We keep getting asked for a size 23 stepper motor with leads by people who build label printers, dosing pumps and small handling axes. I want our own: two-phase, 200 steps a turn, round body so that mounting screws with heads up to 8 mm go in from behind the flange. Six leads, because half the customers run bipolar drives and half unipolar. Plan on 20,000 a year for several years. We have our own lines and toolroom, so tooling is fine if it pays back. It should cost us about €22 to make.

It has to drop into existing machines, so the NEMA 23 face is fixed: pilot 38.1 mm within 0.03 and 1.6 high, four 5.2 mm holes on a 47.14 mm square, shaft 6.35 mm (up to 0.013 under), 20.6 mm out, with a flat 0.5 deep over the last 6 mm. Stay inside a 57 mm square, except where the cable leaves sideways, and within 45 mm behind the mounting face. 500 g at most. Give it at least 250 mm of cable, ending in something that fits 0.5 mm² terminals. Installers will tug on it.

Torque is 0.35 N m running and 0.4 N m peak, with speed up to 1,500 rpm. Belts pull 75 N sideways on the shaft at 20 mm from the face, and couplings push 15 N along it. I want 10,000 hours at full speed. The usual driver is a 24 to 48 V chopper set to 1.6 A a phase. Cabinets are planned around 2.9 V a phase and 9.2 W for both phases at standstill, measured cold. The motor is bolted to a metal plate indoors, -20 to 50 °C, IP30.

The designer's answer:

**Fifty teeth and 9.2 watts**

The face and shaft are given, so the open questions are how to get 0.4 N m from 9.2 W inside a 57 mm square, and how to carry a belt on a thin shaft.

Two hundred steps from two phases means fifty magnetic cycles a turn. A can-stack motor with a magnetised rotor would need 100 poles round a rotor of about 30 mm, each 0.94 mm wide. That is too fine for a useful field across a real gap. A plain reluctance motor has only toothed iron, but its coils must then supply all the flux from the same 9.2 W. I choose the hybrid: two toothed iron cores with an axial magnet between them, offset by half a tooth.

The stator has eight poles with five teeth each, at the rotor's 7.2° pitch. Poles stand 45° apart, or 6.25 pitches, so each is a quarter pitch ahead of the last. The stack is 18 mm high with a 30 mm bore. Each rotor core is 8 mm long and the magnet is 2 mm thick. I count on 0.6 N m holding, an estimate. It asks for 0.6 / (π × 0.0299 × 0.016 × 0.0149) = 27 kPa of shear on the rotor's face. Neighbouring step curves cross at 0.6 × cos 45° = 0.42 N m, and that is what the motor can step against.

The length limit would allow 5 mm more stack. A mean turn would grow from 62 to 72 mm, and the standstill loss from 9.2 to 10.7 W. Iron and copper would add about 67 g to an estimated 420 g, close to the limit. So I stay at 18 mm and put the effort into a small air gap and a strong magnet. A ferrite ring would be cheaper, but at about 0.4 T remanence against 1.2 T it gives a third of the flux. The magnet is a neodymium ring, 28 × 12.5 × 2 mm.

The shaft must not bridge that magnet. A carbon-steel one with 10.6 mm seats could carry 88 mm² × 1.8 T = 0.16 mWb of the ring's 493 mm² × 1.2 T = 0.59 mWb, over a quarter. It is therefore austenitic 303, and the end bells are aluminium.

For six leads I could tap each phase after two of its four poles, but a unipolar drive would then leave half the poles idle. I wind two 0.4 mm wires side by side instead, 27 turns of the pair on each pole, and join them in series at the tap. Each half of a phase then lies on all four poles. A pole takes 54 × 62 mm = 3.3 m of wire, about 0.45 ohm, so a phase has 1.8 ohm. At 1.6 A that is 2.9 V, and 2 × 1.6² × 1.8 = 9.2 W for both.

**Keeping 0.07 mm all round**

The rotor is 29.86 mm across in the 30 mm bore. A tubular housing round the stack would be the obvious way to line up both bearings. But a 1.5 mm wall inside a 56 mm body leaves a 53 mm stack, and the yoke behind the slot corners falls to 2.15 mm. Half a pole is 2.7 mm, and the yoke has to carry that half's flux. I leave the stack exposed as the body. Its end sheets are trimmed to 54 mm and ground true to the bore, and each bell locates on them. The yoke is then 3.65 mm in the middle and 2.65 mm at the ends. It also saves a part and its mass.

At the worst fits the rotor's offset adds up like this: register play 0.021, register to bore 0.005, bearing pocket to register 0.010, bearing in pocket 0.011 and rotor runout 0.005. That makes 0.052 mm and leaves 0.018 mm for bearing play, bearing runout, heat and bending. It works only if register and pocket are turned in one holding, and if the rotor is ground on its own centres.

The front bearing must pass over the 6.35 mm nose. For both I take the 608, 8 × 22 × 7, because it is among the cheapest ball bearings made. Their centres lie 4.5 and 31.5 mm behind the face. With 75 N at 20 mm in front, the rear one sees 75 × 24.5 / 27 = 68 N and the front one 143 N. Counting 200 N to cover the end load, and a 3.3 kN rating, life is (3,300 / 200)³ = 4,490 million turns, or 50,000 h at 1,500 rpm. The shaft's weakest place is the step at the mounting face: 75 × 20 / (π × 6.35³ / 32) = 60 MPa. Even 2.5 times that for the sharp corner stays below about 240 MPa of endurance.

A wave washer behind the rear bearing presses with 30 N, twice the end push, so the front bearing stays on its shoulder. A shim chosen for each motor sets the washer's height.

**What 20,000 a year pays for**

That volume needs 720,000 stator sheets and 640,000 rotor sheets, so both are stamped from 0.5 mm M400-50A, with half-sheared pegs that lock them into packs. One stator die makes the full sheets, the trimmed ones and the pierced sheet that starts each pack. The bells are die-cast A380, mostly with 1.5° to 2° of draft, and only fits, faces and holes are machined. One PA6-GF30 insulator serves both ends of the stack, and one film ring serves two places.

Each core has a flat in its bore, under a tooth. The shaft's two flats stand 90° apart, which is 12.5 teeth, so pressing the cores on sets the half-tooth offset without a fixture.

Four M3 × 30 screws clamp bell, stack and bell. They engage 6.2 mm of thread in the aluminium, twice their diameter.

**Getting six wires out**

Eight pins in the rear insulator take the wire ends. An open ring of circuit board sits over them, makes the centre taps and carries the leads. The leads are soldered and clipped before the board goes on, and hang 0.8 mm into a 1.05 mm space above an insulating film. Each group of three is tied to a neck of the board, so a tug reaches the lacing before the solder. The leads leave through a rubber grommet in the rear bell, inside a 4.6 mm sleeve, and end in 0.5 mm² ferrules.

The stator is wound, varnished, honed and ground before the board goes on. The rotor is ground with its magnet still dead, so it holds no swarf, and goes in between centres, one of them reaching through the 9 mm hole in the rear bell. Then come the front bell and screws, a rubber plug closes the rear hole, and one pulse magnetises the closed motor. Taken out later, the live rotor would snap against the bore and gather swarf, so the motor is replaced whole.

**Against the brief**

- Steps, phases and leads: met, 200, two and six.
- Torque: to be tested. The estimated 0.42 N m is only 5% above the 0.4 N m peak. At 100 °C the magnet gives about a tenth less, leaving 0.38 N m, so a stronger grade must be worked out.
- Speed: 1,500 rpm to be tested. I expect only about 0.2 N m there on 24 V, so 0.35 N m is missed at top speed. Torque there follows the voltage, so full load needs about 24 × 0.35 / 0.2 = 42 V: a 48 V driver, to be tested. The peak would take 24 × 0.4 / 0.2 = 48 V there, with nothing to spare. Do customers on 24 V accept 0.2 N m?
- Shaft loads: met for strength, 60 MPa nominal, and 30 N of preload against 15 N. That the rotor stays clear of the bore under 75 N at the worst fits is not shown: of the 0.018 mm, bearing play takes (0.023 - 0.006) / 2 = 0.0085 and an aluminium pocket at 100 °C another 0.009. That leaves nothing for runout, so closer fits or a wider gap must be found, then tested.
- Life: met for bearing fatigue at 50,000 h. Grease life is to be tested.
- Face and shaft: met, all sizes as given.
- Screw heads: met at the body, which an 8 mm head clears by 1.1 mm, but not surely at the radius at its root. Of the 0.14 mm there, an M5 screw's play takes (5.2 - 5) / 2 = 0.1 mm and the casting's spread can take the rest, so that 1 mm radius must shrink.
- Envelope: met, 56.7 mm at the back of the flange and 40 mm deep, of which the head of the rear plug takes 1 mm. The grommet reaches 29.2 mm from the axis on the cable side.
- Mass: met by estimate, 420 g.
- Electrical: met cold by the coils alone, 2.9 V and 9.2 W. The leads and the wire between coils add about 4%. Do the cabinets have room for that?
- Temperature: to be tested. The body's 0.0093 m² at 10 W/m²K would run 99 K above the air on the cold 9.2 W alone, too hot at 50 °C for the PET films by the coils, good for about 130 °C. The motor depends on its metal plate. The leads over the coils stand only 125 °C. At that heat the copper makes 1.41 × 9.2 = 13 W, so the plate must be sized for at most 75 / 13 = 5.8 K/W from winding to air. Iron loss at speed comes on top, most of all on 48 V, so the plate's size is to be tested at 1,500 rpm. Even then the body can burn a hand, so the machine needs a guard in front of it. At -20 °C the rear pocket shrinks 0.009 mm more than its bearing and may grip it against the wave washer, so that fit needs a sum too.
- IP30: met. Left open, the 9 mm rear hole would let in a 2.5 mm probe, as far as the shaft's end and bearing. A rubber plug closes it once the front bell is screwed on. It is 9.6 mm across when free, so the hole grips it, and it stops about 1.5 mm short of the shaft's end. In front, the gap round the shaft is only (9 - 6.35) / 2 = 1.3 mm.
- Cable: met, about 310 mm of sleeve and ferrules for 0.5 mm². The tug is to be tested.
- Cost: not costed against the €22; parts and winding time must be priced before tooling is ordered. The shared stator die, shared insulator, 608 bearings, missing housing and self-clocking cores serve it.

Some thin places remain. The trimmed sheets keep 0.35 mm outside each screw hole, and the rear register bears over only 1.55 mm. If the 0.35 mm rim, thinner than the sheet, tears in the die, the screw circle must come in. There is no brake, so without current only a small detent torque holds the load. A lifting axis would drop its load, so it must have a spring-applied brake of its own, sized for that load; the 5 mm left behind the motor is too short for one.

design.py (build123d, millimetres) builds the pieces and their assembly, and ends with product, the parts list, where each made piece names the folder of its shop programs. Its other words: bodies: what moves as one, the first standing still; joins: how the copies of a body hold; joints: a tree, each at 0 in the pose drawn; flexible: thin and springy; cables: drawn only; order: each copy with the way it comes from, and how far; show: about six seconds of the product at work; stands: false if it is held, hung or bolted down; mounted: what a wall, door or bench holds; part_of: the larger machine; in_place: wound, tied or threaded where it sits; yearly: how many are made in a year; spec: the ratings, loads, sizes and flows of such a product; drives: what moves each axis; tools: tool points with their payload; tolerances: datums, sizes and fits that matter, by piece. Part 1 of 2:

FILE: design.py
"""Two-phase hybrid stepper motor, size 23, round body, 200 steps a turn, six leads."""
import functools
import math

from build123d import *


# Mounting face and shaft end, to NEMA 23
FLANGE = 56.4
FLANGE_T = 5
FLANGE_R = 4.5
MOUNT_PITCH = 47.14
MOUNT_D = 5.2
PILOT_D = 38.1
PILOT_H = 1.6
SHAFT_D = 6.35
SHAFT_OUT = 20.6
LOAD_AT = 20  # where the rated side load acts
FLAT_L = 6
FLAT_DEPTH = 0.5

# Body; depths count back from the mounting face
BODY_D = 56
BODY_L = 39
BACK_R = 1.5
SHAFT_HOLE = 9
CHAMFER = 0.3
DRAFT = 1.5

# Tie screws, ISO 4762 M3 x 30
TIES = 4
TIE_CIRCLE = 50
TIE_ANGLE = 45
TIE_D = 3
TIE_PITCH = 0.5
TIE_L = 30
TIE_HEAD_D = 5.5
TIE_HEAD_H = 3
TIE_KEY = 2.5
TIE_HOLE = 3.4
COUNTERBORE_D = 6.5
COUNTERBORE_H = 3.2
TAP_DRILL = TIE_D - TIE_PITCH
TAP_DEPTH = 8.8  # the screws go in 6.2, and 7.3 at most
TAP_DRILL_DEPTH = 9.8
DRILL_POINT = 140
SPOT_ANGLE = 118

# Stator stack: one interlocked pack from one die. Its middle is painted; each end is trimmed and ground as a register for a bell.
SHEET = 0.5
STATOR_SHEETS = 22
FRONT_SHEETS = 9
REAR_SHEETS = 5
BAND_FRONT = 13.5
STACK = SHEET * (FRONT_SHEETS + STATOR_SHEETS + REAR_SHEETS)
STACK_FRONT = BAND_FRONT - SHEET * FRONT_SHEETS
STACK_REAR = STACK_FRONT + STACK
STACK_MIDDLE = STACK_FRONT + STACK / 2

# Register, poles and slots of the stator
REGISTER_D = 54
REGISTER_BORE = REGISTER_D + 0.01  # G6 on h5
STACK_TIE_HOLE = 3.3  # leaves the register's rim whole
BORE_D = 30
POLES = 8
POLE_ANGLE = 360 / POLES
POLE_TEETH = 5
POLE_W = 5.4
SHOE_BACK = 16.4  # from the axis
SLOT_FLOOR = 22.5  # from the axis
SLOT_MOUTH = 3.4
SLOT_R = 0.3
PEG_D = 2  # half-sheared pegs interlock the sheets; the end sheet of each pack is pierced instead
PEG_H = 0.25
PEG_GRIP = 0.02  # the die is wider than the punch, so each peg comes out this much wider than its pit
STATOR_PEGS = 4
STATOR_PEG_CIRCLE = 48.4

# Rotor: two cores, half a tooth pitch apart, with the magnet between them
TEETH = 50
TOOTH_ANGLE = 360 / TEETH
GROOVE_W = 1.1  # leaves teeth of 0.42 of the pitch
GROOVE_DEPTH = 0.9
AIR_GAP = 0.07
ROTOR_D = BORE_D - 2 * AIR_GAP
CORE_SHEETS = 16
CORE_L = CORE_SHEETS * SHEET
ROTOR_PEGS = 5
ROTOR_PEG_CIRCLE = 20
MAGNET_D = 28
MAGNET_BORE = 12.5
MAGNET_T = STACK - 2 * CORE_L
KNURL_D = 10.6  # the straight knurl is drawn as a plain seat
CORE_BORE = KNURL_D - 0.1
CORE_STOP_D = MAGNET_BORE - 0.2  # a collar of the shaft centres the magnet, and both cores stop on it
CORE_STOP_L = MAGNET_T + 0.1  # so that the press does not load the magnet
FRONT_STOP = STACK_MIDDLE - CORE_STOP_L / 2
REAR_STOP = STACK_MIDDLE + CORE_STOP_L / 2
CORE_FLAT = 4.4  # from the axis; a flat on each seat clocks its core, whichever way up that goes on
CORE_FLAT_GRIP = 0.02
CORE_FLAT_RELIEF = 0.1  # the flats run this far into the collar
CORE_FLAT_ANGLE = 12.5 * TOOTH_ANGLE  # the two flats stand square to each other: twelve teeth and a half

# Ball bearings 608 with C3 clearance, each against a shoulder of the shaft, with a wave washer and a DIN 988 shim behind the rear one
BEARING_BORE = 8
BEARING_D = 22
BEARING_W = 7
INNER_RING_D = 12.5
SHIELD_BORE = 12.7
SHIELD_D = 19.2
SHIELD_SINK = 0.2
BALL_D = 3.97
BALL_CIRCLE = 15
JOURNAL_D = BEARING_BORE + 0.001  # j5; of 8 to 23 microns of play, fit and heat take 6
BEARING_GAP = 1  # to the stack's end
FRONT_SHOULDER = STACK_FRONT - BEARING_GAP
FRONT_BEARING = FRONT_SHOULDER - BEARING_W
REAR_BEARING = STACK_REAR + BEARING_GAP
NECK_FLAT = 0.5  # the undercut at each shoulder of the shaft
NECK_RAMP = 25
SHAFT_IN = REAR_BEARING + BEARING_W + 0.5
CENTRE_D = 2  # 60 degree centres for grinding
WAVE_D = 21.6
WAVE_BORE = 17.8
WAVE_T = 0.3
WAVE_H = 1.2  # 2.06 free: it presses with 30 N
SHIM_D = 21
SHIM_BORE = 15
SHIM_T = 0.5  # chosen for each motor, to set the wave washer within 0.15

# The inside of the die-cast end bells, with heights counted inward from each bell's outer face
CORE_DRAFT = 2
CAST_R = 1
STOCK = 0.5  # on faces that are turned
RIM_STOCK = 1.2
SEAM = 0.2  # the lips stop short, so that the bells seat on the stack's ends
FRONT_LIP = FRONT_SHEETS * SHEET - SEAM
REAR_LIP = REAR_SHEETS * SHEET - SEAM
UNDERCUT = 0.15  # the sharp edge of the stack clears the corner of the register
ROOM_D = 51.2
BOSS_D = 6.6
BOSS_CIRCLE = 52
HUB_D = 27
FRONT_SEAT = STACK_FRONT
FRONT_RIM = FRONT_SEAT + FRONT_LIP
FRONT_FLOOR = 2.5
FRONT_HUB = FRONT_SHOULDER
FRONT_POCKET = FRONT_BEARING
RELIEF_D = 18  # only the outer ring bears on the shoulder
RELIEF_H = 0.5
LEDGE_H = 4.4  # leaves metal round each counterbore
LEDGE_BOSS_D = 11
WELL_D = 49
REAR_SEAT = BODY_L - STACK_REAR
REAR_RIM = REAR_SEAT + REAR_LIP
REAR_FLOOR = 2
REAR_HUB = 10.5
REAR_POCKET = BODY_L - (REAR_BEARING + BEARING_W + WAVE_H + SHIM_T)
NOTCH_W = 8  # for the grommet
NOTCH_DRAFT = 3

# Slot insulators and coils, with heights counted outward from the stack's end
LINER_T = 1.1
LINER_L = STACK / 2 - 0.3
LINER_DRAFT = 0.5  # the liners enter with play, and are snug at the root
LINER_R = 0.35
CAP_T = 1
CAP_R = 0.25
LIP_CHAMFER = 0.3  # leaves 1.4 between cheeks and 1.6 between coils; the winder's needle is 1.1 wide
CHEEK_H = 4.1
CHEEK_CHAMFER = 2  # the width of the bevel at each top corner
WALL_T = 1
WALL_H = 3.6
POST_H = 5.4  # the wall's corners stand higher, and carry the board
POST_GAP = 15
WIRE_D = 0.4
WIRE_PITCH = 0.43  # over the enamel
LAYERS = 6
LAYER_TURNS = 9
PHASE_AMPS = 1.6
COIL_OHMS = 0.45
COIL_W = POLE_W + 2 * LINER_T
COIL_L = STACK + 2 * CAP_T
COIL_R = 0.8
COIL_H = LAYER_TURNS * WIRE_PITCH
COIL_BUILD = LAYERS * WIRE_PITCH
COIL_START = (SHOE_BACK + SLOT_FLOOR - COIL_H) / 2
CHEEK_W = COIL_W + 2 * COIL_BUILD - WIRE_PITCH  # to the middle of the last layer

# Each phase is wound in one run with two wires in hand, and ends on four pins in a block of the rear insulator
PHASES = {-1: (6, 0, 2, 4), 1: (1, 7, 5, 3)}  # the side of its block, and its poles in the order of winding, clockwise and anticlockwise in turn
WIRE_LANES = {-1: 19.1, 1: 20.7}  # from the axis: where its wires cross the other phase's coils
WIRE_BEND = 2
WIRE_DIP = 0.7  # beside a coil, the wire to the last pin crosses under the other
TERMINALS = 4
TERMINAL_D = 1
TERMINAL_L = 6.5
TERMINAL_POINT = 0.3
TERMINAL_HOLE = 0.99  # the pin holds by its knurl, which is drawn plain
TERMINAL_FLOOR = 0.9  # of plastic, between pin and iron
TERMINAL_ROW = 22.7  # from the axis
TERMINAL_PITCH = 3
BLOCK_EDGE = 1.4  # from a pin's middle
BLOCK_R = 0.8

# Connection board, with a film ring on each side of it
BOARD_AF = 43.6
BOARD_BORE = 29
BOARD_T = 0.8
BOARD_R = 0.6
BOARD_GAP = 16  # the leads come in here
EAR_EDGE = 1.6  # from a pin's middle
TERMINAL_PAD_HOLE = 1.3
LEAD_PAD_HOLE = 1.0
LEAD_LANE = 18  # from the axis: the middle one of a phase's three leads
LEAD_PAD_SPREAD = 1.8
LEAD_PAD_ANGLE = 11
LEAD_CLIP = 0.8  # the leads are soldered and clipped before the board goes on; 1.05 is free under it
LACING_ANGLE = 45
LACING_W = 1.5
LACING_T = 0.4
LACING_NOTCH = 2.8
FILM_T = 0.25
FILM_AF = 41.6
FILM_BORE = 30
FILM_R = 2

# Grommet
CABLE_H = 5.5  # from the back face
GROMMET_BORE = 4.3  # grips the sleeve
GROMMET_SQUEEZE = 0.4  # by each side of the notch, and by the stack
GROMMET_SEAT = REAR_SEAT + GROMMET_SQUEEZE
GROMMET_TOP = GROMMET_SEAT + REAR_LIP + SEAM
GROMMET_W = 11.6
GROMMET_IN = 23
GROMMET_OUT = 29.2
GROMMET_GROOVE = (50.4, 56.1)

# Rear plug
PLUG_SQUEEZE = 0.3  # all round, by the hole in the rear bell
PLUG_L = 2  # stays clear of the shaft's end, whichever shim is chosen
PLUG_HEAD_D = 12
PLUG_HEAD_H = 1

# Cable, with ferrules to DIN 46228-4
SLEEVE_D = 4.6
LEAD_D = 1.3
STRAND_D = 0.75
LACING_NECK = 3 * LEAD_D
COLLAR_D = 3.1
COLLAR_L = 6
COLLAR_NOSE = 1.5
COLLAR_BORE = 2.6
PIN_D = 1.3
PIN_BORE = 1
PIN_L = 8


def slope(degrees):
    return math.tan(math.radians(degrees))


def turned(point, degrees):
    """A point of the XY plane, turned about the motor's axis."""
    c, s = math.cos(math.radians(degrees)), math.sin(math.radians(degrees))
    return (point[0] * c - point[1] * s, point[0] * s + point[1] * c)


def half_section(points):
    """The half section through (radius, z) points, for revolving about Z."""
    return Face(Wire.make_polygon([(r, 0, z) for r, z in points]))


def ring_section(bore, d, length, chamfer):
    a, b, c = bore / 2, d / 2, chamfer
    return half_section([(a, c), (a + c, 0), (b - c, 0), (b, c), (b, length - c), (b - c, length), (a + c, length), (a, length - c)])


TIE_POINTS = [turned((TIE_CIRCLE / 2, 0), TIE_ANGLE + 360 / TIES * k) for k in range(TIES)]
FLANGE_BACK = FLANGE + 2 * FLANGE_T * slope(DRAFT)


# End bells


def bell_room(top, floor, d=ROOM_D, boss_d=BOSS_D):
    """The hollow of a bell, with a boss for each tie screw."""
    with BuildPart() as room:
        with BuildSketch(Plane.XY.offset(top)) as plan:
            Circle(d / 2)
            with PolarLocations(BOSS_CIRCLE / 2, TIES, TIE_ANGLE):
                Circle(boss_d / 2, mode=Mode.SUBTRACT)
            fillet(plan.vertices(), 2 * CAST_R)
        extrude(amount=floor - top, taper=CORE_DRAFT)
        fillet(room.edges().group_by(Axis.Z)[0], CAST_R)
    return room.part


def bell_hub(floor, top):
    """The bearing hub as cast, with a radius at its foot."""
    with BuildPart() as hub:
        with Locations((0, 0, floor)):
            Cylinder(HUB_D / 2 + 2 * CAST_R, STOCK, align=(Align.CENTER, Align.CENTER, Align.MAX))
            Cone(HUB_D / 2 + (top + STOCK - floor) * slope(CORE_DRAFT), HUB_D / 2, top + STOCK - floor, align=(Align.CENTER, Align.CENTER, Align.MIN))
        fillet(hub.edges().filter_by(GeomType.CIRCLE).filter_by_position(Axis.Z, floor - 0.01, floor + 0.01).sort_by(SortBy.RADIUS)[0], CAST_R)
    return hub.part


def cored_pocket(pocket, top):
    with BuildPart() as core:
        with BuildSketch(Plane.XY.offset(top + STOCK)):
            Circle((BEARING_D - STOCK) / 2)
        extrude(amount=pocket - top - STOCK / 2, taper=CORE_DRAFT)
        fillet(core.edges().group_by(Axis.Z)[0], CAST_R)
    return core.part


def cored_register(seat, rim):
    r, top = REGISTER_D / 2 - STOCK, rim + RIM_STOCK
    return half_section([(0, seat + STOCK), (r, seat + STOCK), (r + (rim - seat) * slope(2 * CORE_DRAFT), top), (0, top)])


def register_outline(seat, rim):
    """Radius and z of a bell's register, from its mouth down into the undercut at the seat."""
    lip = REGISTER_BORE / 2
    return [(lip + CHAMFER, rim), (lip, rim - CHAMFER), (lip, seat + 3 * UNDERCUT), (lip + UNDERCUT, seat + 2 * UNDERCUT), (lip + UNDERCUT, seat)]


def turned_inside(seat, rim, hub, pocket):
    """What the lathe takes from the open side of a bell: rim, register, seat, hub face and bearing pocket."""
    bore, c = BEARING_D / 2, CHAMFER
    return half_section([(0, pocket), (bore, pocket), (bore, hub - c), (bore + c, hub), (HUB_D / 2 + 1, hub), (HUB_D / 2 + 1, seat), *reversed(register_outline(seat, rim)),
                         (BODY_D, rim), (BODY_D, rim + 2 * RIM_STOCK), (0, rim + 2 * RIM_STOCK)])


@functools.cache
def front_casting():
    top = FRONT_RIM + RIM_STOCK
    with BuildSketch(Plane.XY.offset(FLANGE_T)) as flange:
        RectangleRounded(FLANGE_BACK, FLANGE_BACK, FLANGE_R)
    with BuildPart() as body:  # its root radius runs out at the sides of the flange
        with BuildSketch(Plane.XY.offset(FLANGE_T)):
            Circle(BODY_D / 2 + (FRONT_RIM - FLANGE_T) * slope(DRAFT))
        extrude(amount=top - FLANGE_T, taper=DRAFT)
        with Locations((0, 0, FLANGE_T)):
            Cylinder(FLANGE, STOCK, align=(Align.CENTER, Align.CENTER, Align.MAX))
        fillet(body.edges().filter_by(GeomType.CIRCLE).group_by(Axis.Z)[1].sort_by(SortBy.RADIUS)[0], CAST_R)
        extrude(flange.sketch, amount=top, taper=DRAFT / 2, mode=Mode.INTERSECT)
    with BuildPart() as casting:
        extrude(flange.sketch, amount=-FLANGE_T - STOCK, taper=DRAFT)
        add(body.part)
        with BuildSketch(Plane.XY.offset(-STOCK)):
            Circle(PILOT_D / 2 + STOCK)
        extrude(amount=-PILOT_H, taper=2 * CORE_DRAFT)
        revolve(cored_register(FRONT_SEAT, FRONT_RIM), Axis.Z, mode=Mode.SUBTRACT)
        add(bell_room(FRONT_SEAT + STOCK, LEDGE_H), mode=Mode.SUBTRACT)
        add(bell_room(LEDGE_H, FRONT_FLOOR, WELL_D, LEDGE_BOSS_D), mode=Mode.SUBTRACT)
        add(bell_hub(FRONT_FLOOR, FRONT_HUB))
        add(cored_pocket(FRONT_POCKET, FRONT_HUB), mode=Mode.SUBTRACT)
    return casting.part


def make_front_end_bell():
    pilot, c = PILOT_D / 2, CHAMFER
    with BuildPart() as bell:
        add(front_casting())
        revolve(half_section([(0, -PILOT_H), (pilot - c, -PILOT_H), (pilot, c - PILOT_H), (pilot, 0), (FLANGE, 0), (FLANGE, -3), (0, -3)]), Axis.Z, mode=Mode.SUBTRACT)
        chamfer(bell.faces().filter_by(Plane.XY).filter_by_position(Axis.Z, -0.01, 0.01)[0].outer_wire().edges(), c)
        revolve(turned_inside(FRONT_SEAT, FRONT_RIM, FRONT_HUB, FRONT_POCKET), Axis.Z, mode=Mode.SUBTRACT)
        with Locations((0, 0, FRONT_POCKET)):
            CounterBoreHole(SHAFT_HOLE / 2, RELIEF_D / 2, RELIEF_H)
        with Locations(Plane.XY.reverse()):
            with GridLocations(MOUNT_PITCH, MOUNT_PITCH, 2, 2):
                Hole(MOUNT_D / 2)
            with Locations(TIE_POINTS):
                CounterBoreHole(TIE_HOLE / 2, COUNTERBORE_D / 2, COUNTERBORE_H)
    return bell.part


def notch_outline(top, width=NOTCH_W):
    """The cable notch, seen along the cable."""
    low, high = width / 2, width / 2 + (top - REAR_FLOOR) * slope(NOTCH_DRAFT)
    with BuildSketch() as notch:
        Polygon((-low, REAR_FLOOR), (low, REAR_FLOOR), (high, top), (-high, top), align=None)
        fillet(notch.vertices().group_by(Axis.Y)[0], CAST_R)
    return notch.sketch


@functools.cache
def rear_casting():
    top = REAR_RIM + RIM_STOCK
    with BuildPart() as casting:
        with BuildSketch():
            Circle(BODY_D / 2 - REAR_RIM * slope(DRAFT))
        extrude(amount=top, taper=-DRAFT)
        fillet(casting.edges().group_by(Axis.Z)[0], BACK_R)
        revolve(cored_register(REAR_SEAT, REAR_RIM), Axis.Z, mode=Mode.SUBTRACT)
        add(bell_room(REAR_SEAT + STOCK, REAR_FLOOR), mode=Mode.SUBTRACT)
        add(bell_hub(REAR_FLOOR, REAR_HUB))
        add(cored_pocket(REAR_POCKET, REAR_HUB), mode=Mode.SUBTRACT)
        extrude(Plane.YZ.offset(GROMMET_IN) * notch_outline(top + 1), amount=BODY_D, mode=Mode.SUBTRACT)
    return casting.part


def make_rear_end_bell():
    core, tip = TAP_DRILL / 2, TAP_DRILL / 2 / slope(DRILL_POINT / 2)
    with BuildPart() as bell:
        add(rear_casting())
        revolve(turned_inside(REAR_SEAT, REAR_RIM, REAR_HUB, REAR_POCKET), Axis.Z, mode=Mode.SUBTRACT)
        Hole(SHAFT_HOLE / 2)
        with Locations([(x, y, REAR_SEAT) for x, y in TIE_POINTS]):
            CounterSinkHole(TIE_D / 2, TIE_HOLE / 2, TAP_DEPTH, SPOT_ANGLE)
            Hole(core, TAP_DRILL_DEPTH)
            with Locations((0, 0, -TAP_DRILL_DEPTH)):
                Cone(0, core, tip, align=(Align.CENTER, Align.CENTER, Align.MAX), mode=Mode.SUBTRACT)
    return bell.part


def make_rear_plug():
    """It closes the hole in the rear bell; it is drawn free, before the hole squeezes it."""
    shank, head, lead = SHAFT_HOLE / 2 + PLUG_SQUEEZE, PLUG_HEAD_D / 2, 2 * PLUG_SQUEEZE
    with BuildPart() as plug:
        revolve(half_section([(0, -PLUG_HEAD_H), (head - CHAMFER, -PLUG_HEAD_H), (head, CHAMFER - PLUG_HEAD_H), (head, 0),
                              (shank, 0), (shank, PLUG_L - lead), (shank - lead, PLUG_L), (0, PLUG_L)]), Axis.Z)
    return plug.part


# Laminations


def both_sides(half):
    """Points beside the pole on +X, followed by their images beside the next pole."""
    return half + [turned((x, -y), POLE_ANGLE) for x, y in reversed(half)]


def slot_outline():
    """The corners of a winding slot, with its mouth running into the bore."""
    half = POLE_ANGLE / 2
    shoulder = (SHOE_BACK - SLOT_MOUTH / 2 * math.sin(math.radians(half))) / math.cos(math.radians(half))
    side = both_sides([turned((BORE_D / 2 - 1, -SLOT_MOUTH / 2), half), turned((shoulder, -SLOT_MOUTH / 2), half), (SHOE_BACK, POLE_W / 2), (SLOT_FLOOR, POLE_W / 2)])
    return side[:4] + [(SLOT_FLOOR, SLOT_FLOOR * slope(half))] + side[4:]


STATOR_GROOVES = [POLE_ANGLE * pole + TOOTH_ANGLE * (k - (POLE_TEETH - 2) / 2) for pole in range(POLES) for k in range(POLE_TEETH - 1)]
STATOR_GROOVE_END = BORE_D / 2 + GROOVE_DEPTH - GROOVE_W / 2
ROTOR_GROOVES = [TOOTH_ANGLE * (k + 0.5) for k in range(TEETH)]
ROTOR_GROOVE_END = ROTOR_D / 2 - GROOVE_DEPTH + GROOVE_W / 2
STATOR_PEG_POINTS = [turned((STATOR_PEG_CIRCLE / 2, 0), 360 / STATOR_PEGS * k) for k in range(STATOR_PEGS)]
ROTOR_PEG_POINTS = [turned((ROTOR_PEG_CIRCLE / 2, 0), 360 / ROTOR_PEGS * k) for k in range(ROTOR_PEGS)]


def interlocked(plan, pegs):
    """One sheet, with a peg on top and a pit below at each of the points."""
    with BuildPart() as sheet:
        extrude(plan, amount=SHEET)
        with Locations([(x, y, SHEET) for x, y in pegs]):
            Cylinder((PEG_D + PEG_GRIP) / 2, 2 * PEG_H)
        with Locations(pegs):
            Cylinder(PEG_D / 2, 2 * PEG_H, mode=Mode.SUBTRACT)
    return sheet.part


def pierced(plan, pegs):
    """The end sheet of a pack: its holes take the pegs of the next sheet, and part one pack from another in the die."""
    with BuildPart() as sheet:
        extrude(plan, amount=SHEET)
        with Locations(pegs):
            Hole(PEG_D / 2)
    return sheet.part


def stator_plan(d):
    with BuildSketch() as slot:
        Polygon(*slot_outline(), align=None)
        fillet(slot.vertices(), SLOT_R)
    with BuildSketch() as plan:
        Circle(d / 2)
        Circle(BORE_D / 2, mode=Mode.SUBTRACT)
        with PolarLocations(0, POLES):
            add(slot.sketch, mode=Mode.SUBTRACT)
        with Locations([Rot(0, 0, angle) for angle in STATOR_GROOVES]):
            SlotCenterPoint((STATOR_GROOVE_END - 0.5, 0), (STATOR_GROOVE_END, 0), GROOVE_W, mode=Mode.SUBTRACT)
        with Locations(TIE_POINTS):
            Circle(STACK_TIE_HOLE / 2, mode=Mode.SUBTRACT)
    return plan.sketch


def make_stator_lamination():
    return interlocked(stator_plan(BODY_D), STATOR_PEG_POINTS)


def make_register_lamination():
    return interlocked(stator_plan(REGISTER_D), STATOR_PEG_POINTS)


def make_stator_end_lamination():
    return pierced(stator_plan(REGISTER_D), STATOR_PEG_POINTS)


def core_bore():
    """A round hole with a flat toward +X, under the middle of a tooth."""
    with BuildSketch() as bore:
        Circle(CORE_BORE / 2)
        with Locations((CORE_FLAT - CORE_FLAT_GRIP, 0)):
            Rectangle(CORE_BORE, CORE_BORE, align=(Align.MIN, Align.CENTER), mode=Mode.SUBTRACT)
    return bore.sketch


def rotor_plan():
    with BuildSketch() as plan:
        Circle(ROTOR_D / 2)
        add(core_bore(), mode=Mode.SUBTRACT)
        with Locations([Rot(0, 0, angle) for angle in ROTOR_GROOVES]):
            SlotCenterPoint((ROTOR_GROOVE_END + 0.5, 0), (ROTOR_GROOVE_END, 0), GROOVE_W, mode=Mode.SUBTRACT)
    return plan.sketch


def make_rotor_lamination():
    return interlocked(rotor_plan(), ROTOR_PEG_POINTS)


def make_rotor_end_lamination():
    return pierced(rotor_plan(), ROTOR_PEG_POINTS)


# Winding

# The pins of a phase, from the cable's side on: the starts of its two wires, then their ends in the same order.
TERMINAL_POINTS = {side: [(TERMINAL_PITCH * ((TERMINALS - 1) / 2 - k), side * TERMINAL_ROW) for k in range(TERMINALS)] for side in PHASES}
TERMINAL_SPAN = (TERMINALS - 1) * TERMINAL_PITCH
ALL_TERMINALS = [point for row in TERMINAL_POINTS.values() for point in row]

# The leads of a phase are its start, its centre tap and its end; the tap runs outermost.
LEAD_PLACES = [(side, lane, 90 + step * LEAD_PAD_ANGLE) for side in PHASES for lane, step in ((0, -1), (1, 0), (-1, 1))]
LEAD_PADS = [turned((LEAD_LANE + lane * LEAD_PAD_SPREAD, 0), side * angle) for side, lane, angle in LEAD_PLACES]


def liner_side(inset):
    """One face of a slot liner: along the shoe, the pole, the slot's floor, and back at the next pole."""
    shoe, floor, flank = SHOE_BACK + inset, SLOT_FLOOR - inset, POLE_W / 2 + inset
    side = both_sides([(shoe, CHEEK_W / 2), (shoe, flank), (floor, flank)])
    return side[:3] + [(floor, floor * slope(POLE_ANGLE / 2))] + side[3:]


def make_slot_insulator():
    """One moulding for both ends of the stack; only the rear one takes pins."""
    inner = SLOT_FLOOR - LINER_T
    iron_side, wire_side = liner_side(0), liner_side(LINER_T)
    with BuildPart() as liner:
        with BuildSketch() as band:
            Polygon(*iron_side, *reversed(wire_side), align=None)
            fillet([band.vertices().sort_by_distance(corner)[0] for corner in wire_side[1:-1]], LINER_R)
            fillet([band.vertices().sort_by_distance(corner)[0] for corner in iron_side[1:-1]], 2 * LINER_R)
            chamfer([band.vertices().sort_by_distance(corner)[0] for corner in (iron_side[0], iron_side[-1])], LIP_CHAMFER)
        extrude(amount=-LINER_L, taper=LINER_DRAFT)
    with BuildPart() as pole_end:
        with BuildSketch(Plane.YZ.offset(SHOE_BACK + LINER_T / 2)) as cap:  # the wire bends over this cap
            Rectangle(COIL_W, CAP_T, align=(Align.CENTER, Align.MIN))
            fillet(cap.vertices().group_by(Axis.Y)[-1], COIL_R)
        extrude(amount=SLOT_FLOOR - SHOE_BACK - LINER_T)
        with BuildSketch() as cheek:  # it keeps every layer of the coil off the rotor
            with Locations((SHOE_BACK, 0)):
                Rectangle(LINER_T, CHEEK_W, align=(Align.MIN, Align.CENTER))
            chamfer(cheek.vertices().group_by(Axis.X)[0], LIP_CHAMFER)
        extrude(amount=CHEEK_H, taper=LINER_DRAFT)
        with Locations([(SHOE_BACK, side * CHEEK_W / 2, CHEEK_H) for side in (-1, 1)]):
            Box(4 * LINER_T, CHEEK_CHAMFER, CHEEK_CHAMFER, rotation=(45, 0, 0), mode=Mode.SUBTRACT)
    with BuildPart() as insulator:
        with BuildSketch():
            RegularPolygon(inner + WALL_T, POLES, major_radius=False, rotation=POLE_ANGLE / 2)
            RectangleRounded(TERMINAL_SPAN + 2 * BLOCK_EDGE, 2 * (TERMINAL_ROW + BLOCK_EDGE), BLOCK_R)
        extrude(amount=POST_H, taper=LINER_DRAFT)
        with BuildSketch() as opening:
            RegularPolygon(inner, POLES, major_radius=False, rotation=POLE_ANGLE / 2)
            fillet(opening.vertices(), LINER_R)
        extrude(amount=POST_H, taper=-LINER_DRAFT, mode=Mode.SUBTRACT)
        with BuildSketch(Plane.XY.offset(WALL_H)):
            with PolarLocations(TERMINAL_ROW, POLES):
                Rectangle(4 * BLOCK_EDGE, POST_GAP)
        extrude(amount=POST_H - WALL_H, taper=-CORE_DRAFT, mode=Mode.SUBTRACT)
        with PolarLocations(0, POLES):
            add(pole_end.part)
        cap_tops = insulator.faces().filter_by(Plane.XY).filter_by_position(Axis.Z, CAP_T - 0.01, CAP_T + 0.01)
        fillet([edge for top in cap_tops for edge in top.edges().sort_by(SortBy.LENGTH)[-2:]], CAP_R)
        with Locations([(x, y, WALL_H) for x, y in ALL_TERMINALS]):
            Hole(TERMINAL_HOLE / 2, WALL_H - TERMINAL_FLOOR)
        with PolarLocations(0, POLES):
            add(liner.part)
    return insulator.part


def make_coil():
    """27 turns of two enamelled wires side by side, in six layers."""
    with BuildPart() as turn:
        with BuildSketch():
            RectangleRounded(COIL_W + 2 * COIL_BUILD, COIL_L + 2 * COIL_BUILD, COIL_R + COIL_BUILD)
        extrude(amount=WIRE_PITCH)
        chamfer(turn.edges().filter_by(Plane.XY), WIRE_D / 3)
    with BuildPart() as coil:
        with Locations([(0, 0, WIRE_PITCH * k) for k in range(LAYER_TURNS)]):
            add(turn.part)
        with BuildSketch():
            RectangleRounded(COIL_W, COIL_L, COIL_R)
        extrude(amount=COIL_H, mode=Mode.SUBTRACT)
        chamfer([edge for end in coil.faces().filter_by(Plane.XY) for edge in end.inner_wires()[0].edges()], WIRE_D / 2)
    return coil.part


def make_terminal_pin():
    with BuildPart() as pin:
        Cylinder(TERMINAL_D / 2, TERMINAL_L, align=(Align.CENTER, Align.CENTER, Align.MIN))
        chamfer(pin.edges().filter_by(GeomType.CIRCLE), TERMINAL_POINT)
    return pin.part


def board_plan():
    """An open ring, with an ear over each row of pins and a neck for each lacing."""
    with BuildSketch() as plan:
        RegularPolygon(BOARD_AF / 2, POLES, major_radius=False, rotation=POLE_ANGLE / 2)
        Rectangle(TERMINAL_SPAN + 2 * EAR_EDGE, 2 * (TERMINAL_ROW + EAR_EDGE))
        Circle(BOARD_BORE / 2, mode=Mode.SUBTRACT)
        Rectangle(BOARD_AF, BOARD_GAP, align=(Align.MIN, Align.CENTER), mode=Mode.SUBTRACT)
        with Locations([Rot(0, 0, side * LACING_ANGLE) * Pos(LEAD_LANE + way * LACING_NECK, 0) for side in PHASES for way in (-1, 1)]):
            Rectangle(LACING_NECK, LACING_NOTCH, mode=Mode.SUBTRACT)
        fillet(plan.vertices(), BOARD_R)
    return plan.sketch


def make_connection_board():
    with BuildPart() as board:
        extrude(board_plan(), amount=BOARD_T)
        with Locations(ALL_TERMINALS):
            Hole(TERMINAL_PAD_HOLE / 2)
        with Locations(LEAD_PADS):
            Hole(LEAD_PAD_HOLE / 2)
    return board.part


def make_lacing():
    """Two turns of tape bind three leads on a neck of the board, ahead of their joints."""
    # The knot is left off
    high = BOARD_T + LEAD_D
    with BuildPart() as lacing:
        with BuildSketch(Plane.XZ) as loop:
            with Locations((0, -LACING_T)):
                Rectangle(LACING_NECK + 2 * LACING_T, high + 2 * LACING_T, align=(Align.CENTER, Align.MIN))
            fillet(loop.vertices().group_by(Axis.Y)[-1], LEAD_D / 2 + LACING_T)
            fillet(loop.vertices().group_by(Axis.Y)[0], LACING_T)
        extrude(amount=LACING_W / 2, both=True)
        with BuildSketch(Plane.XZ) as bundle:
            Rectangle(LACING_NECK, high, align=(Align.CENTER, Align.MIN))
            fillet(bundle.vertices().group_by(Axis.Y)[-1], LEAD_D / 2)
        extrude(amount=LACING_W / 2, both=True, mode=Mode.SUBTRACT)
    return lacing.part


def flat_ring(bore, d, thickness):
    with BuildPart() as ring:
        with BuildSketch():
            Circle(d / 2)
            Circle(bore / 2, mode=Mode.SUBTRACT)
        extrude(amount=thickness)
    return ring.part


def make_coil_cover():
    """A second one serves as the insulating washer between the coils and the joints of the leads."""
    with BuildPart() as cover:
        with BuildSketch() as plan:
            RegularPolygon(FILM_AF / 2, POLES, major_radius=False, rotation=POLE_ANGLE / 2)
            fillet(plan.vertices(), FILM_R)
            Circle(FILM_BORE / 2, mode=Mode.SUBTRACT)
        extrude(amount=FILM_T)
    return cover.part


def make_grommet():
    """It stands on the floor of the rear bell, with a flange on each side of the wall; it is drawn free, before notch and stack squeeze it on the sleeve."""
    rim, foot = GROMMET_TOP, REAR_FLOOR + CAST_R
    with BuildPart() as grommet:
        with BuildSketch(Plane.XY.offset(foot)):
            with Locations((GROMMET_IN, 0)):
                RectangleRounded(GROMMET_OUT - GROMMET_IN, GROMMET_W, 0.5, align=(Align.MIN, Align.CENTER))
        extrude(amount=rim - foot)
        with Locations((0, 0, REAR_FLOOR)):
            add(flat_ring(*GROMMET_GROOVE, rim), mode=Mode.SUBTRACT)
        extrude(Plane.YZ.offset(GROMMET_IN) * notch_outline(rim, NOTCH_W + 2 * GROMMET_SQUEEZE), amount=GROMMET_OUT - GROMMET_IN)
        with Locations((0, 0, GROMMET_SEAT)):
            Cylinder(REGISTER_D / 2, rim, align=(Align.CENTER, Align.CENTER, Align.MIN), mode=Mode.SUBTRACT)
        with Locations(Plane.YZ.offset(GROMMET_OUT)):
            with Locations((0, CABLE_H)):
                Hole(GROMMET_BORE / 2, GROMMET_OUT - GROMMET_IN)
    return grommet.part


# Rotor


def neck(r, z, way, extra=0.0):
    """A seat of radius r runs into its undercut and up to the shoulder at z; it comes from the side of way."""
    return [(r + extra, z + way * (NECK_FLAT + (UNDERCUT + extra) / slope(NECK_RAMP))), (r - UNDERCUT, z + way * NECK_FLAT), (r - UNDERCUT, z)]


def shaft_half(end, shoulder, stop, extra):
    """Radius and z from the outer end of a journal, over the core's seat, up to the collar; extra is the grinding stock a side."""
    journal, knurl, collar, c, way = JOURNAL_D / 2, KNURL_D / 2, CORE_STOP_D / 2, CHAMFER, math.copysign(1, end - stop)
    return [(journal - c, end), (journal + extra, end - way * (c + extra)), *neck(journal, shoulder, way, extra),
            (knurl - c, shoulder), (knurl, shoulder - way * c), *neck(knurl, stop, way), (collar - c, stop), (collar, stop - way * c)]


def shaft_front(extra=0.0):
    nose = SHAFT_D / 2
    return [(nose - CHAMFER, SHAFT_OUT), (nose + extra, SHAFT_OUT - CHAMFER - extra), (nose + extra, 0), *shaft_half(0, -FRONT_SHOULDER, -FRONT_STOP, extra)]


def shaft_rear(extra=0.0):
    return shaft_half(-SHAFT_IN, -REAR_BEARING, -REAR_STOP, extra)


def make_shaft():
    centre = CENTRE_D / 2 / slope(30)
    with BuildPart() as shaft:
        revolve(half_section([(0, SHAFT_OUT - centre), (CENTRE_D / 2, SHAFT_OUT), *shaft_front(), *reversed(shaft_rear()), (CENTRE_D / 2, -SHAFT_IN), (0, centre - SHAFT_IN)]), Axis.Z)
        with Locations((0, SHAFT_D / 2 - FLAT_DEPTH, SHAFT_OUT - FLAT_L)):
            Box(SHAFT_D, SHAFT_D, 2 * FLAT_L, align=(Align.CENTER, Align.MIN, Align.MIN), mode=Mode.SUBTRACT)
        with Locations(Rot(0, 0, CORE_FLAT_ANGLE) * Pos(CORE_FLAT, 0, -FRONT_STOP - CORE_FLAT_RELIEF)):
            Box(CORE_STOP_D, CORE_STOP_D, STACK, align=(Align.MIN, Align.CENTER, Align.MIN), mode=Mode.SUBTRACT)
        with Locations((CORE_FLAT, 0, CORE_FLAT_RELIEF - REAR_STOP)):
            Box(CORE_STOP_D, CORE_STOP_D, STACK, align=(Align.MIN, Align.CENTER, Align.MAX), mode=Mode.SUBTRACT)
    return shaft.part


def chamfered_ring(bore, d, length, chamfer=CHAMFER):
    with BuildPart() as ring:
        revolve(ring_section(bore, d, length, chamfer), Axis.Z)
    return ring.part


# Bought parts


def make_magnet():
    return chamfered_ring(MAGNET_BORE, MAGNET_D, MAGNET_T, 0.2)


def make_bearing_inner_ring():
    with BuildPart() as ring:
        add(chamfered_ring(BEARING_BORE, INNER_RING_D, BEARING_W, 0.2))
        with Locations((0, 0, BEARING_W / 2)):
            Torus(BALL_CIRCLE / 2, BALL_D / 2 + 0.02, mode=Mode.SUBTRACT)
    return ring.part


def make_bearing_outer_ring():
    # The shields are one with the ring, and the balls are drawn as a torus
    with BuildPart() as ring:
        add(chamfered_ring(SHIELD_BORE, BEARING_D, BEARING_W))
        with Locations((0, 0, 0), (0, 0, BEARING_W)):
            Cylinder(SHIELD_D / 2, 2 * SHIELD_SINK, mode=Mode.SUBTRACT)
        with Locations((0, 0, BEARING_W / 2)):
            Torus(BALL_CIRCLE / 2, BALL_D / 2)
    return ring.part


def make_wave_washer():
    wave = (WAVE_H - WAVE_T) / 2
    rims = [Edge.make_spline([(*turned((d / 2, 0), a), wave + wave * math.cos(math.radians(3 * a))) for a in range(0, 360, 10)], periodic=True) for d in (WAVE_BORE, WAVE_D)]
    with BuildPart() as washer:
        extrude(Face.make_surface_from_curves(*rims), amount=WAVE_T, dir=(0, 0, 1))
    return washer.part


def make_shim():
    return flat_ring(SHIM_BORE, SHIM_D, SHIM_T)


def make_tie_screw():
    shank, head, c = TIE_D / 2, TIE_HEAD_D / 2, CHAMFER
    with BuildPart() as screw:
        revolve(half_section([(0, -TIE_L), (shank - c, -TIE_L), (shank, c - TIE_L), (shank, 0), (head, 0), (head, TIE_HEAD_H - c), (head - c, TIE_HEAD_H), (0, TIE_HEAD_H)]), Axis.Z)
        with BuildSketch(Plane.XY.offset(TIE_HEAD_H)):
            RegularPolygon(TIE_KEY / 2, 6, major_radius=False)
        extrude(amount=-0.55 * TIE_HEAD_H, mode=Mode.SUBTRACT)
    return screw.part


def make_ferrule_collar():
    neck = COLLAR_L - COLLAR_NOSE
    with BuildPart() as collar:
        revolve(half_section([(COLLAR_BORE / 2, 0), (COLLAR_D / 2, 0), (COLLAR_D / 2, neck), (PIN_D / 2 + 0.3, COLLAR_L), (PIN_D / 2, COLLAR_L), (PIN_D / 2, neck), (COLLAR_BORE / 2, neck - 1)]), Axis.Z)
    return collar.part


def make_ferrule_tube():
    return flat_ring(PIN_BORE, PIN_D, COLLAR_NOSE + PIN_L)


# Places: the motor lies on its flange's edge, with the shaft toward -y and the cable leaving toward +x.
AXIS_HEIGHT = FLANGE_BACK / 2
FORWARD, BACKWARD = [0, -1, 0], [0, 1, 0]
MOTOR = Location((0, 0, AXIS_HEIGHT), (90, 0, 0))


def forward(depth, angle=0):
    """A piece at that depth behind the mounting face, its z pointing the way of the shaft."""
    return MOTOR * Pos(0, 0, -depth) * Rot(0, 0, angle)


def backward(depth, angle=0):
    return MOTOR * Pos(0, 0, -depth) * Rot(180, 0, 0) * Rot(0, 0, angle)


SHEET_PLACES = [forward(STACK_FRONT + SHEET * (k + 1)) for k in range(FRONT_SHEETS + STATOR_SHEETS + REAR_SHEETS)]
FRONT_CORE_PLACES = [forward(FRONT_STOP - SHEET * k, CORE_FLAT_ANGLE) for k in range(CORE_SHEETS)]
REAR_CORE_PLACES = [backward(REAR_STOP + SHEET * k) for k in range(CORE_SHEETS)]
COIL_PLACES = [backward(STACK_MIDDLE, POLE_ANGLE * pole) * Plane.YZ.offset(COIL_START).location for pole in range(POLES)]
STACK_END = backward(STACK_REAR)
BOARD_PLACE = backward(STACK_REAR + POST_H)

# The middle line of the sleeve, from the inside of the grommet on
CABLE_DEPTH = BODY_L - CABLE_H
SLEEVE = [(GROMMET_IN, CABLE_DEPTH, AXIS_HEIGHT), (GROMMET_OUT + 1, CABLE_DEPTH, AXIS_HEIGHT), (44, 35.5, 30), (60, 36.5, 29.5), (82, 34.5, 26.5), (103, 25.5, 23), (122, 11, 18), (136, -14, 12),
          (138, -45, 7), (130, -72, 4), (112, -101, 2.5), (93, -125, 2.5), (78, -141.5, 2.5), (62, -151.5, 2.5), (47, -158, 3.5)]

# Each lead, in the order of its pad: colour, angle in the sleeve, the mouth of its ferrule and the way that points
LYING = COLLAR_D / 2
LEADS = [("#a9cfa4", 240, (40, -159, LYING), 203), ("#eeeeee", 180, (35.5, -156, LYING), 214), ("#4f9a55", 120, (35, -162, 6.5), 206),
         ("#e3a9a4", 300, (34, -164.5, LYING), 211), ("#202020", 0, (39, -166, LYING), 213), ("#c0342c", 60, (36, -165, 8.5), 215)]
LEAD_BEND = 6.3
LEAD_TURN = 65
STRAND_BEND = 3 * STRAND_D
LEAD_TWIST = 60


def ferrule_plane(mouth, heading):
    dip = 0 if mouth[2] == LYING else (mouth[2] - PIN_D / 2) / (COLLAR_L + PIN_L)
    return Plane(mouth, z_dir=(*turned((math.sqrt(1 - dip ** 2), 0), heading), -dip))


FERRULE_PLACES = [ferrule_plane(mouth, heading).location for _, _, mouth, heading in LEADS]


def behind_stack(point, height, heading, rise=0.0):
    """A point at that height over the stack's rear end, with the way that a wire runs there."""
    place = STACK_END * Pos(*point, height) * Rot(0, 0, heading) * Rot(0, 90 - rise, 0)
    return place.position, place.z_axis.direction


def round_bore(radius, height, start, end, dip=0):
    """An arc about the motor's axis, from one angle to the other; its end lies lower by dip."""
    steps = math.ceil(abs(end - start) / (POLE_ANGLE / 2))
    angles = [start + (end - start) * k / steps for k in range(steps + 1)]
    heights = [height] * steps + [height - dip]
    return [behind_stack(turned((radius, 0), angle), z, angle + math.copysign(90, end - start)) for angle, z in zip(angles, heights)]


def crossovers(side):
    """Both wires of a phase from each of its coils to the next, over the front end of the coil between."""
    height = -STACK - WALL_H - WIRE_PITCH / 2
    return [round_bore(WIRE_LANES[side] - wire * WIRE_PITCH, height, POLE_ANGLE * pole, POLE_ANGLE * (pole - 2 * side)) for pole in PHASES[side][:-1] for wire in (0, 1)]


def coil_ends(side):
    """The wires of a phase from its first and its last coil to their pins."""
    # Each is wrapped three times round its pin, under the board, and soldered; the wraps are left off
    height, first, last = WALL_H + WIRE_PITCH / 2, PHASES[side][0], PHASES[side][-1]
    ways = []
    for (x, y), pole, wire, dip in zip(TERMINAL_POINTS[side], (first, first, last, last), (0, 1, 0, 1), (0, 0, 0, WIRE_DIP)):
        lane, start = WIRE_LANES[side] - wire * WIRE_PITCH, side * (side * POLE_ANGLE * pole % 360)
        leave = side * math.degrees(math.acos((x + math.copysign(WIRE_BEND, x)) / lane))
        run = [behind_stack((x * 0.7, side * lane), height, side * 75)] if start == side * 90 else round_bore(lane, height, start, leave, dip)
        ways.append([*run, behind_stack((x, y - side * (TERMINAL_D + WIRE_PITCH) / 2), height, side * 90)])
    return ways


def sleeve_way():
    """Each point of the sleeve, with its direction; it runs straight through the grommet."""
    points = [Vector(p) for p in SLEEVE]
    ways = [Vector(1, 0, 0)] * 2 + [(after - before).normalized() for before, after in zip(points[1:], points[3:] + points[-1:])]
    return list(zip(points, ways))


def strip_point(side, lane, pad_angle, way):
    """Where a lead's insulation ends; way is 1 toward its pad, and -1 away from it."""
    radius = LEAD_LANE + lane * LEAD_PAD_SPREAD
    angle = side * (pad_angle - math.degrees(STRAND_BEND / radius))
    return behind_stack(turned((radius, 0), angle), POST_H + BOARD_T + STRAND_BEND, angle + way * side * 90)


def strand_way(place, pad):
    """The stripped end of a lead, down through its hole in the board."""
    return [strip_point(*place, 1), behind_stack(pad, POST_H + BOARD_T, 0, -90), behind_stack(pad, POST_H - LEAD_CLIP, 0, -90)]


def lead_way(place, angle, mouth, heading):
    """From its stripped end along the board and under the lacing, through grommet and sleeve, into its ferrule."""
    bundle = []
    for k, (point, way) in enumerate(sleeve_way()):
        down, left = turned((LEAD_D, 0), angle + LEAD_TWIST * max(k - 1, 0) / (len(SLEEVE) - 2))
        bundle.append((point + Vector(0, 0, 1).cross(way).normalized() * left - Vector(0, 0, down), way))
    side, lane, _ = place
    down, left = turned((LEAD_D, 0), angle)
    lying, bend = POST_H + BOARD_T + LEAD_D / 2, LEAD_BEND - lane * LEAD_D
    rise = CABLE_DEPTH - STACK_REAR + left - lying
    back, across = turned((0, -bend), -LEAD_TURN)
    laced = behind_stack(turned((LEAD_LANE + lane * LEAD_D, 0), side * LACING_ANGLE), lying, side * (LACING_ANGLE - 90))
    turning = behind_stack((GROMMET_IN + back, down + side * (bend + across)), lying + rise / 3, -side * LEAD_TURN, math.degrees(rise / (BOARD_GAP / 2)))
    ferrule = ferrule_plane(mouth, heading).z_dir
    return [strip_point(*place, -1), laced, turning, *bundle, (Vector(mouth), ferrule), (Vector(mouth) + ferrule * (COLLAR_L - COLLAR_NOSE), ferrule)]


def cable(d, finish, way):
    return {"d": d, "finish": finish, "through": [["stator", list(point), list(direction)] for point, direction in way]}

if __name__ == "__main__":
    stator_lamination, register_lamination, rotor_lamination = make_stator_lamination(), make_register_lamination(), make_rotor_lamination()
    rotor_end_lamination, insulator, coil, screw = make_rotor_end_lamination(), make_slot_insulator(), make_coil(), make_tie_screw()
    pin, lacing, film = make_terminal_pin(), make_lacing(), make_coil_cover()
    inner_ring, outer_ring = make_bearing_inner_ring(), make_bearing_outer_ring()
    collar, tube = make_ferrule_collar(), make_ferrule_tube()
    assembly = Compound(children=[
        backward(0) * make_front_end_bell(),  # Front end bell-1
        forward(BODY_L) * make_rear_end_bell(),  # Rear end bell-1
        *[place * stator_lamination for place in SHEET_PLACES[FRONT_SHEETS:-REAR_SHEETS]],  # Stator lamination
        *[place * register_lamination for place in SHEET_PLACES[1:FRONT_SHEETS] + SHEET_PLACES[-REAR_SHEETS:]],  # Register lamination
        SHEET_PLACES[0] * make_stator_end_lamination(),  # Stator end lamination-1
        forward(STACK_FRONT) * insulator,  # Slot insulator-1
        STACK_END * insulator,  # Slot insulator-2
        *[STACK_END * Pos(x, y, TERMINAL_FLOOR) * pin for x, y in ALL_TERMINALS],  # Terminal pin
        *[place * coil for place in COIL_PLACES],  # Coil
        backward(STACK_REAR + CHEEK_H) * film,  # Insulating washer-1
        BOARD_PLACE * make_connection_board(),  # Connection board-1
        *[BOARD_PLACE * Rot(0, 0, side * LACING_ANGLE) * Pos(LEAD_LANE, 0) * lacing for side in PHASES],  # Lead lacing
        forward(BODY_L - REAR_FLOOR) * film,  # Coil cover-1
        forward(BODY_L) * make_grommet(),  # Grommet-1
        forward(BODY_L) * make_rear_plug(),  # Rear plug-1
        forward(0) * make_shaft(),  # Shaft-1
        *[place * rotor_lamination for place in FRONT_CORE_PLACES[:-1] + REAR_CORE_PLACES[:-1]],  # Rotor lamination
        *[place * rotor_end_lamination for place in (FRONT_CORE_PLACES[-1], REAR_CORE_PLACES[-1])],  # Rotor end lamination
        forward(REAR_STOP) * make_magnet(),  # Magnet-1
        *[backward(depth) * inner_ring for depth in (FRONT_BEARING, REAR_BEARING)],  # Bearing inner ring
        *[backward(depth) * outer_ring for depth in (FRONT_BEARING, REAR_BEARING)],  # Bearing outer ring
        backward(REAR_BEARING + BEARING_W) * make_wave_washer(),  # Wave washer-1
        forward(BODY_L - REAR_POCKET) * make_shim(),  # Shim-1
        *[forward(COUNTERBORE_H) * Pos(x, y) * screw for x, y in TIE_POINTS],  # Tie screw, thread lock
        *[place * collar for place in FERRULE_PLACES],  # Ferrule collar
        *[place * Pos(0, 0, COLLAR_L - COLLAR_NOSE) * tube for place in FERRULE_PLACES],  # Ferrule tube
    ])


def copies(piece, last, first=1):
    return [f"{piece}-{k}" for k in range(first, last + 1)]


def one_by_one(names, way, travel):
    return [{"put": [name], "from": way, "travel": travel} for name in names]


def bell_tolerances(seat, rim, pocket, *more):
    register = [0, REGISTER_BORE / 2, (seat + rim) / 2]
    return {"general": "ISO 2768-mK", "datums": [[0, (ROOM_D + REGISTER_D) / 4, seat], register],
            "features": [{"at": register, "size": "H6"}, {"at": [0, BEARING_D / 2, pocket + BEARING_W / 2], "size": "H6", "position": 0.02, "ra": 0.8},
                         {"at": [0, (RELIEF_D + BEARING_D) / 4, pocket], "place": 0.05}, *more]}


STATOR_STACK = ["Stator end lamination-1", *copies("Register lamination", FRONT_SHEETS - 1), *copies("Stator lamination", STATOR_SHEETS),
                *copies("Register lamination", FRONT_SHEETS + REAR_SHEETS - 1, FRONT_SHEETS)]
FRONT_CORE = [*copies("Rotor lamination", CORE_SHEETS - 1), "Rotor end lamination-1"]
REAR_CORE = [*copies("Rotor lamination", 2 * CORE_SHEETS - 2, CORE_SHEETS), "Rotor end lamination-2"]
NECK_SHEETS = 2  # of each core; they lie over the undercut
PINS = copies("Terminal pin", len(ALL_TERMINALS))
LACINGS = copies("Lead lacing", len(PHASES))
COILS = copies("Coil", POLES)
SCREWS = copies("Tie screw, thread lock", TIES)
FERRULES = list(zip(copies("Ferrule collar", len(LEADS)), copies("Ferrule tube", len(LEADS))))
FERRULE = "insulated wire end ferrule DIN 46228-4, 0.5 mm2 x 8"
IRON = "electrical steel M400-50A"
BEARING = "ball bearing 608-2Z C3, 8 x 22 x 7, greased for 150 C"
STATOR_BORE = {"at": [BORE_D / 2, 0, SHEET / 2], "size": "H6"}
REGISTER_FITS = {"datums": [[0, SLOT_FLOOR - POLE_W / 2, 0], STATOR_BORE["at"]], "features": [STATOR_BORE, {"at": [REGISTER_D / 2, 0, SHEET / 2], "size": "h5", "position": 0.01}]}
ROTOR_FITS = {"features": [{"at": [ROTOR_D / 2, 0, SHEET / 2], "size": "h6"}]}  # ground on the journals' centres, to run true within 0.01

product = {
    "name": "Hybrid stepper motor, size 23, round body",
    "yearly": 20000,
    "part_of": "robot axis",
    "stands": False,
    "mounted": ["Front end bell-1"],
    "pieces": {
        "Front end bell": {"folder": "front_end_bell", "material": "aluminium A380", "finish": "aluminium"},
        "Rear end bell": {"folder": "rear_end_bell", "material": "aluminium A380", "finish": "dark grey paint"},
        "Stator lamination": {"folder": "stator_lamination", "material": IRON, "finish": "#a8403c paint"},  # only the rim of the finished stack is painted
        "Register lamination": {"folder": "register_lamination", "material": IRON, "finish": "steel"},
        "Stator end lamination": {"folder": "stator_end_lamination", "material": IRON, "finish": "steel"},
        "Rotor lamination": {"folder": "rotor_lamination", "material": IRON, "finish": "steel"},
        "Rotor end lamination": {"folder": "rotor_end_lamination", "material": IRON, "finish": "steel"},
        "Slot insulator": {"folder": "slot_insulator", "material": "PA6-GF30", "finish": "white plastic"},
        # Only the wire is bought; the maker winds it on the poles
        "Coil": {"bought": "enamelled copper winding wire 0.4 mm, class F, solderable, 3.3 m for 2 x 27 turns, 0.45 ohm 1.6 A 1.15 W", "material": "copper wire", "finish": "copper", "grams": 3.7},
        "Terminal pin": {"bought": "press-in solder pin 1 x 6.5, tinned brass, pointed, knurled at its foot", "material": "brass C260", "finish": "tin", "grams": 0.04},
        "Lead lacing": {"bought": "polyester lacing tape 1.5 x 0.2, 110 N, 175 C", "material": "polyester cord", "finish": "white fabric", "grams": 0.01},
        "Insulating washer": {"folder": "coil_cover", "material": "PET", "finish": "white plastic"},
        "Connection board": {"folder": "connection_board", "material": "FR4", "finish": "green plastic"},
        "Coil cover": {"folder": "coil_cover", "material": "PET", "finish": "white plastic"},
        "Grommet": {"folder": "grommet", "material": "rubber EPDM", "finish": "black rubber"},
        "Rear plug": {"folder": "rear_plug", "material": "rubber EPDM", "finish": "black rubber"},
        "Shaft": {"folder": "shaft", "material": "stainless steel 303", "finish": "stainless steel"},
        "Magnet": {"bought": "neodymium ring magnet N38SH 28 x 12.5 x 2, axially oriented, supplied unmagnetised", "material": "neodymium magnet", "finish": "nickel", "grams": 7.4},
        "Bearing inner ring": {"bought": BEARING, "material": "bearing steel 100Cr6", "finish": "bright steel", "grams": 3},
        "Bearing outer ring": {"bought": BEARING, "material": "bearing steel 100Cr6", "finish": "bright steel", "grams": 9},
        "Wave washer": {"bought": "wave spring washer for bearing 608, 21.6 x 17.8 x 0.3, 30 N", "material": "spring steel", "finish": "bright steel", "grams": 0.277, "flexible": True},
        "Shim": {"bought": "shim ring 15 x 21 x 0.5, steel, DIN 988", "material": "steel strip, cold rolled", "finish": "steel", "grams": 0.666},
        "Tie screw, thread lock": {"bought": "ISO4762 M3x30", "finish": "zinc steel"},
        "Ferrule collar": {"bought": FERRULE, "material": "PP", "finish": "#e0622a plastic", "grams": 0.02},
        "Ferrule tube": {"bought": FERRULE, "material": "tinned copper", "finish": "tin", "grams": 0.05},
    },
    "bodies": {
        "stator": ["Front end bell-1"],
        "rotor": ["Shaft-1", *FRONT_CORE, *REAR_CORE, "Magnet-1", *copies("Bearing inner ring", 2)],
    },
    "joints": [{"name": "shaft", "type": "hinge", "on": "stator", "moves": "rotor", "at": [0, 0, AXIS_HEIGHT], "axis": FORWARD}],
    # With both phases on, the motor holds 0.6 N m; the curves of two steps cross at 0.42, which is what it steps against. Torque falls with speed, to 0.2 at 1500 rpm on 24 V.
    "drives": [{"joint": "shaft", "by": ["Stator lamination-11", "Rotor lamination-1"], "rated": 0.35, "peak": 0.4, "speed": 9000, "brake": False}],
    "tools": [{"on": "Shaft-1", "at": [0, -LOAD_AT, AXIS_HEIGHT], "payload_kg": 7.5}],
    # Varnish also bonds the sheets, coils and insulators; the leads are soldered to the board and crimped in their ferrules
    "joins": [
        *[[a, b, "press"] for stack in (STATOR_STACK, FRONT_CORE, REAR_CORE) for a, b in zip(stack, stack[1:])],
        *[[sheet, "Shaft-1", "press"] for sheet in FRONT_CORE[NECK_SHEETS:] + REAR_CORE[NECK_SHEETS:]],
        *[["Magnet-1", core[0], "glue"] for core in (FRONT_CORE, REAR_CORE)],
        *[[ring, "Shaft-1", "press"] for ring in copies("Bearing inner ring", 2)],
        *[[coil, insulator, "tie"] for coil in COILS for insulator in copies("Slot insulator", 2)],
        *[[name, "Slot insulator-2", "press"] for name in PINS],
        *[[name, "Connection board-1", "solder"] for name in PINS],
        *[[name, "Connection board-1", "tie"] for name in LACINGS],
        ["Insulating washer-1", "Slot insulator-2", "glue"],
        ["Coil cover-1", "Rear end bell-1", "glue"],
        ["Rear plug-1", "Rear end bell-1", "press"],
    ],
    # Supply: an outside chopper driver with two bridges, 24 to 48 V, holds each phase at 1.6 A (1.8 ohm, 5.6 mH); the machine's stop cuts that driver.
    # Phase A, coils 7, 1, 3 and 5: green-white and green, with white as centre tap. Phase B, coils 2, 8, 6 and 4: red-white and red, with black as centre tap.
    # The winding is bifilar: each half of a phase lies on all its four poles, so a unipolar driver may feed the taps instead, with 2.2 A (0.9 ohm, 1.4 mH).
    # The leads are AWG 22, for 3 A and 125 C; the polyolefin sleeve is shrunk on them. There is no brake, encoder or sensor.
    "cables": [
        cable(SLEEVE_D, "#3a3a3a plastic", sleeve_way()),
        *[cable(LEAD_D, f"{colour} plastic", lead_way(place, *rest)) for place, (colour, *rest) in zip(LEAD_PLACES, LEADS)],
        *[cable(STRAND_D, "tin", strand_way(place, pad)) for place, pad in zip(LEAD_PLACES, LEAD_PADS)],
        *[cable(WIRE_D, "copper", way) for side in PHASES for way in crossovers(side) + coil_ends(side)],
    ],
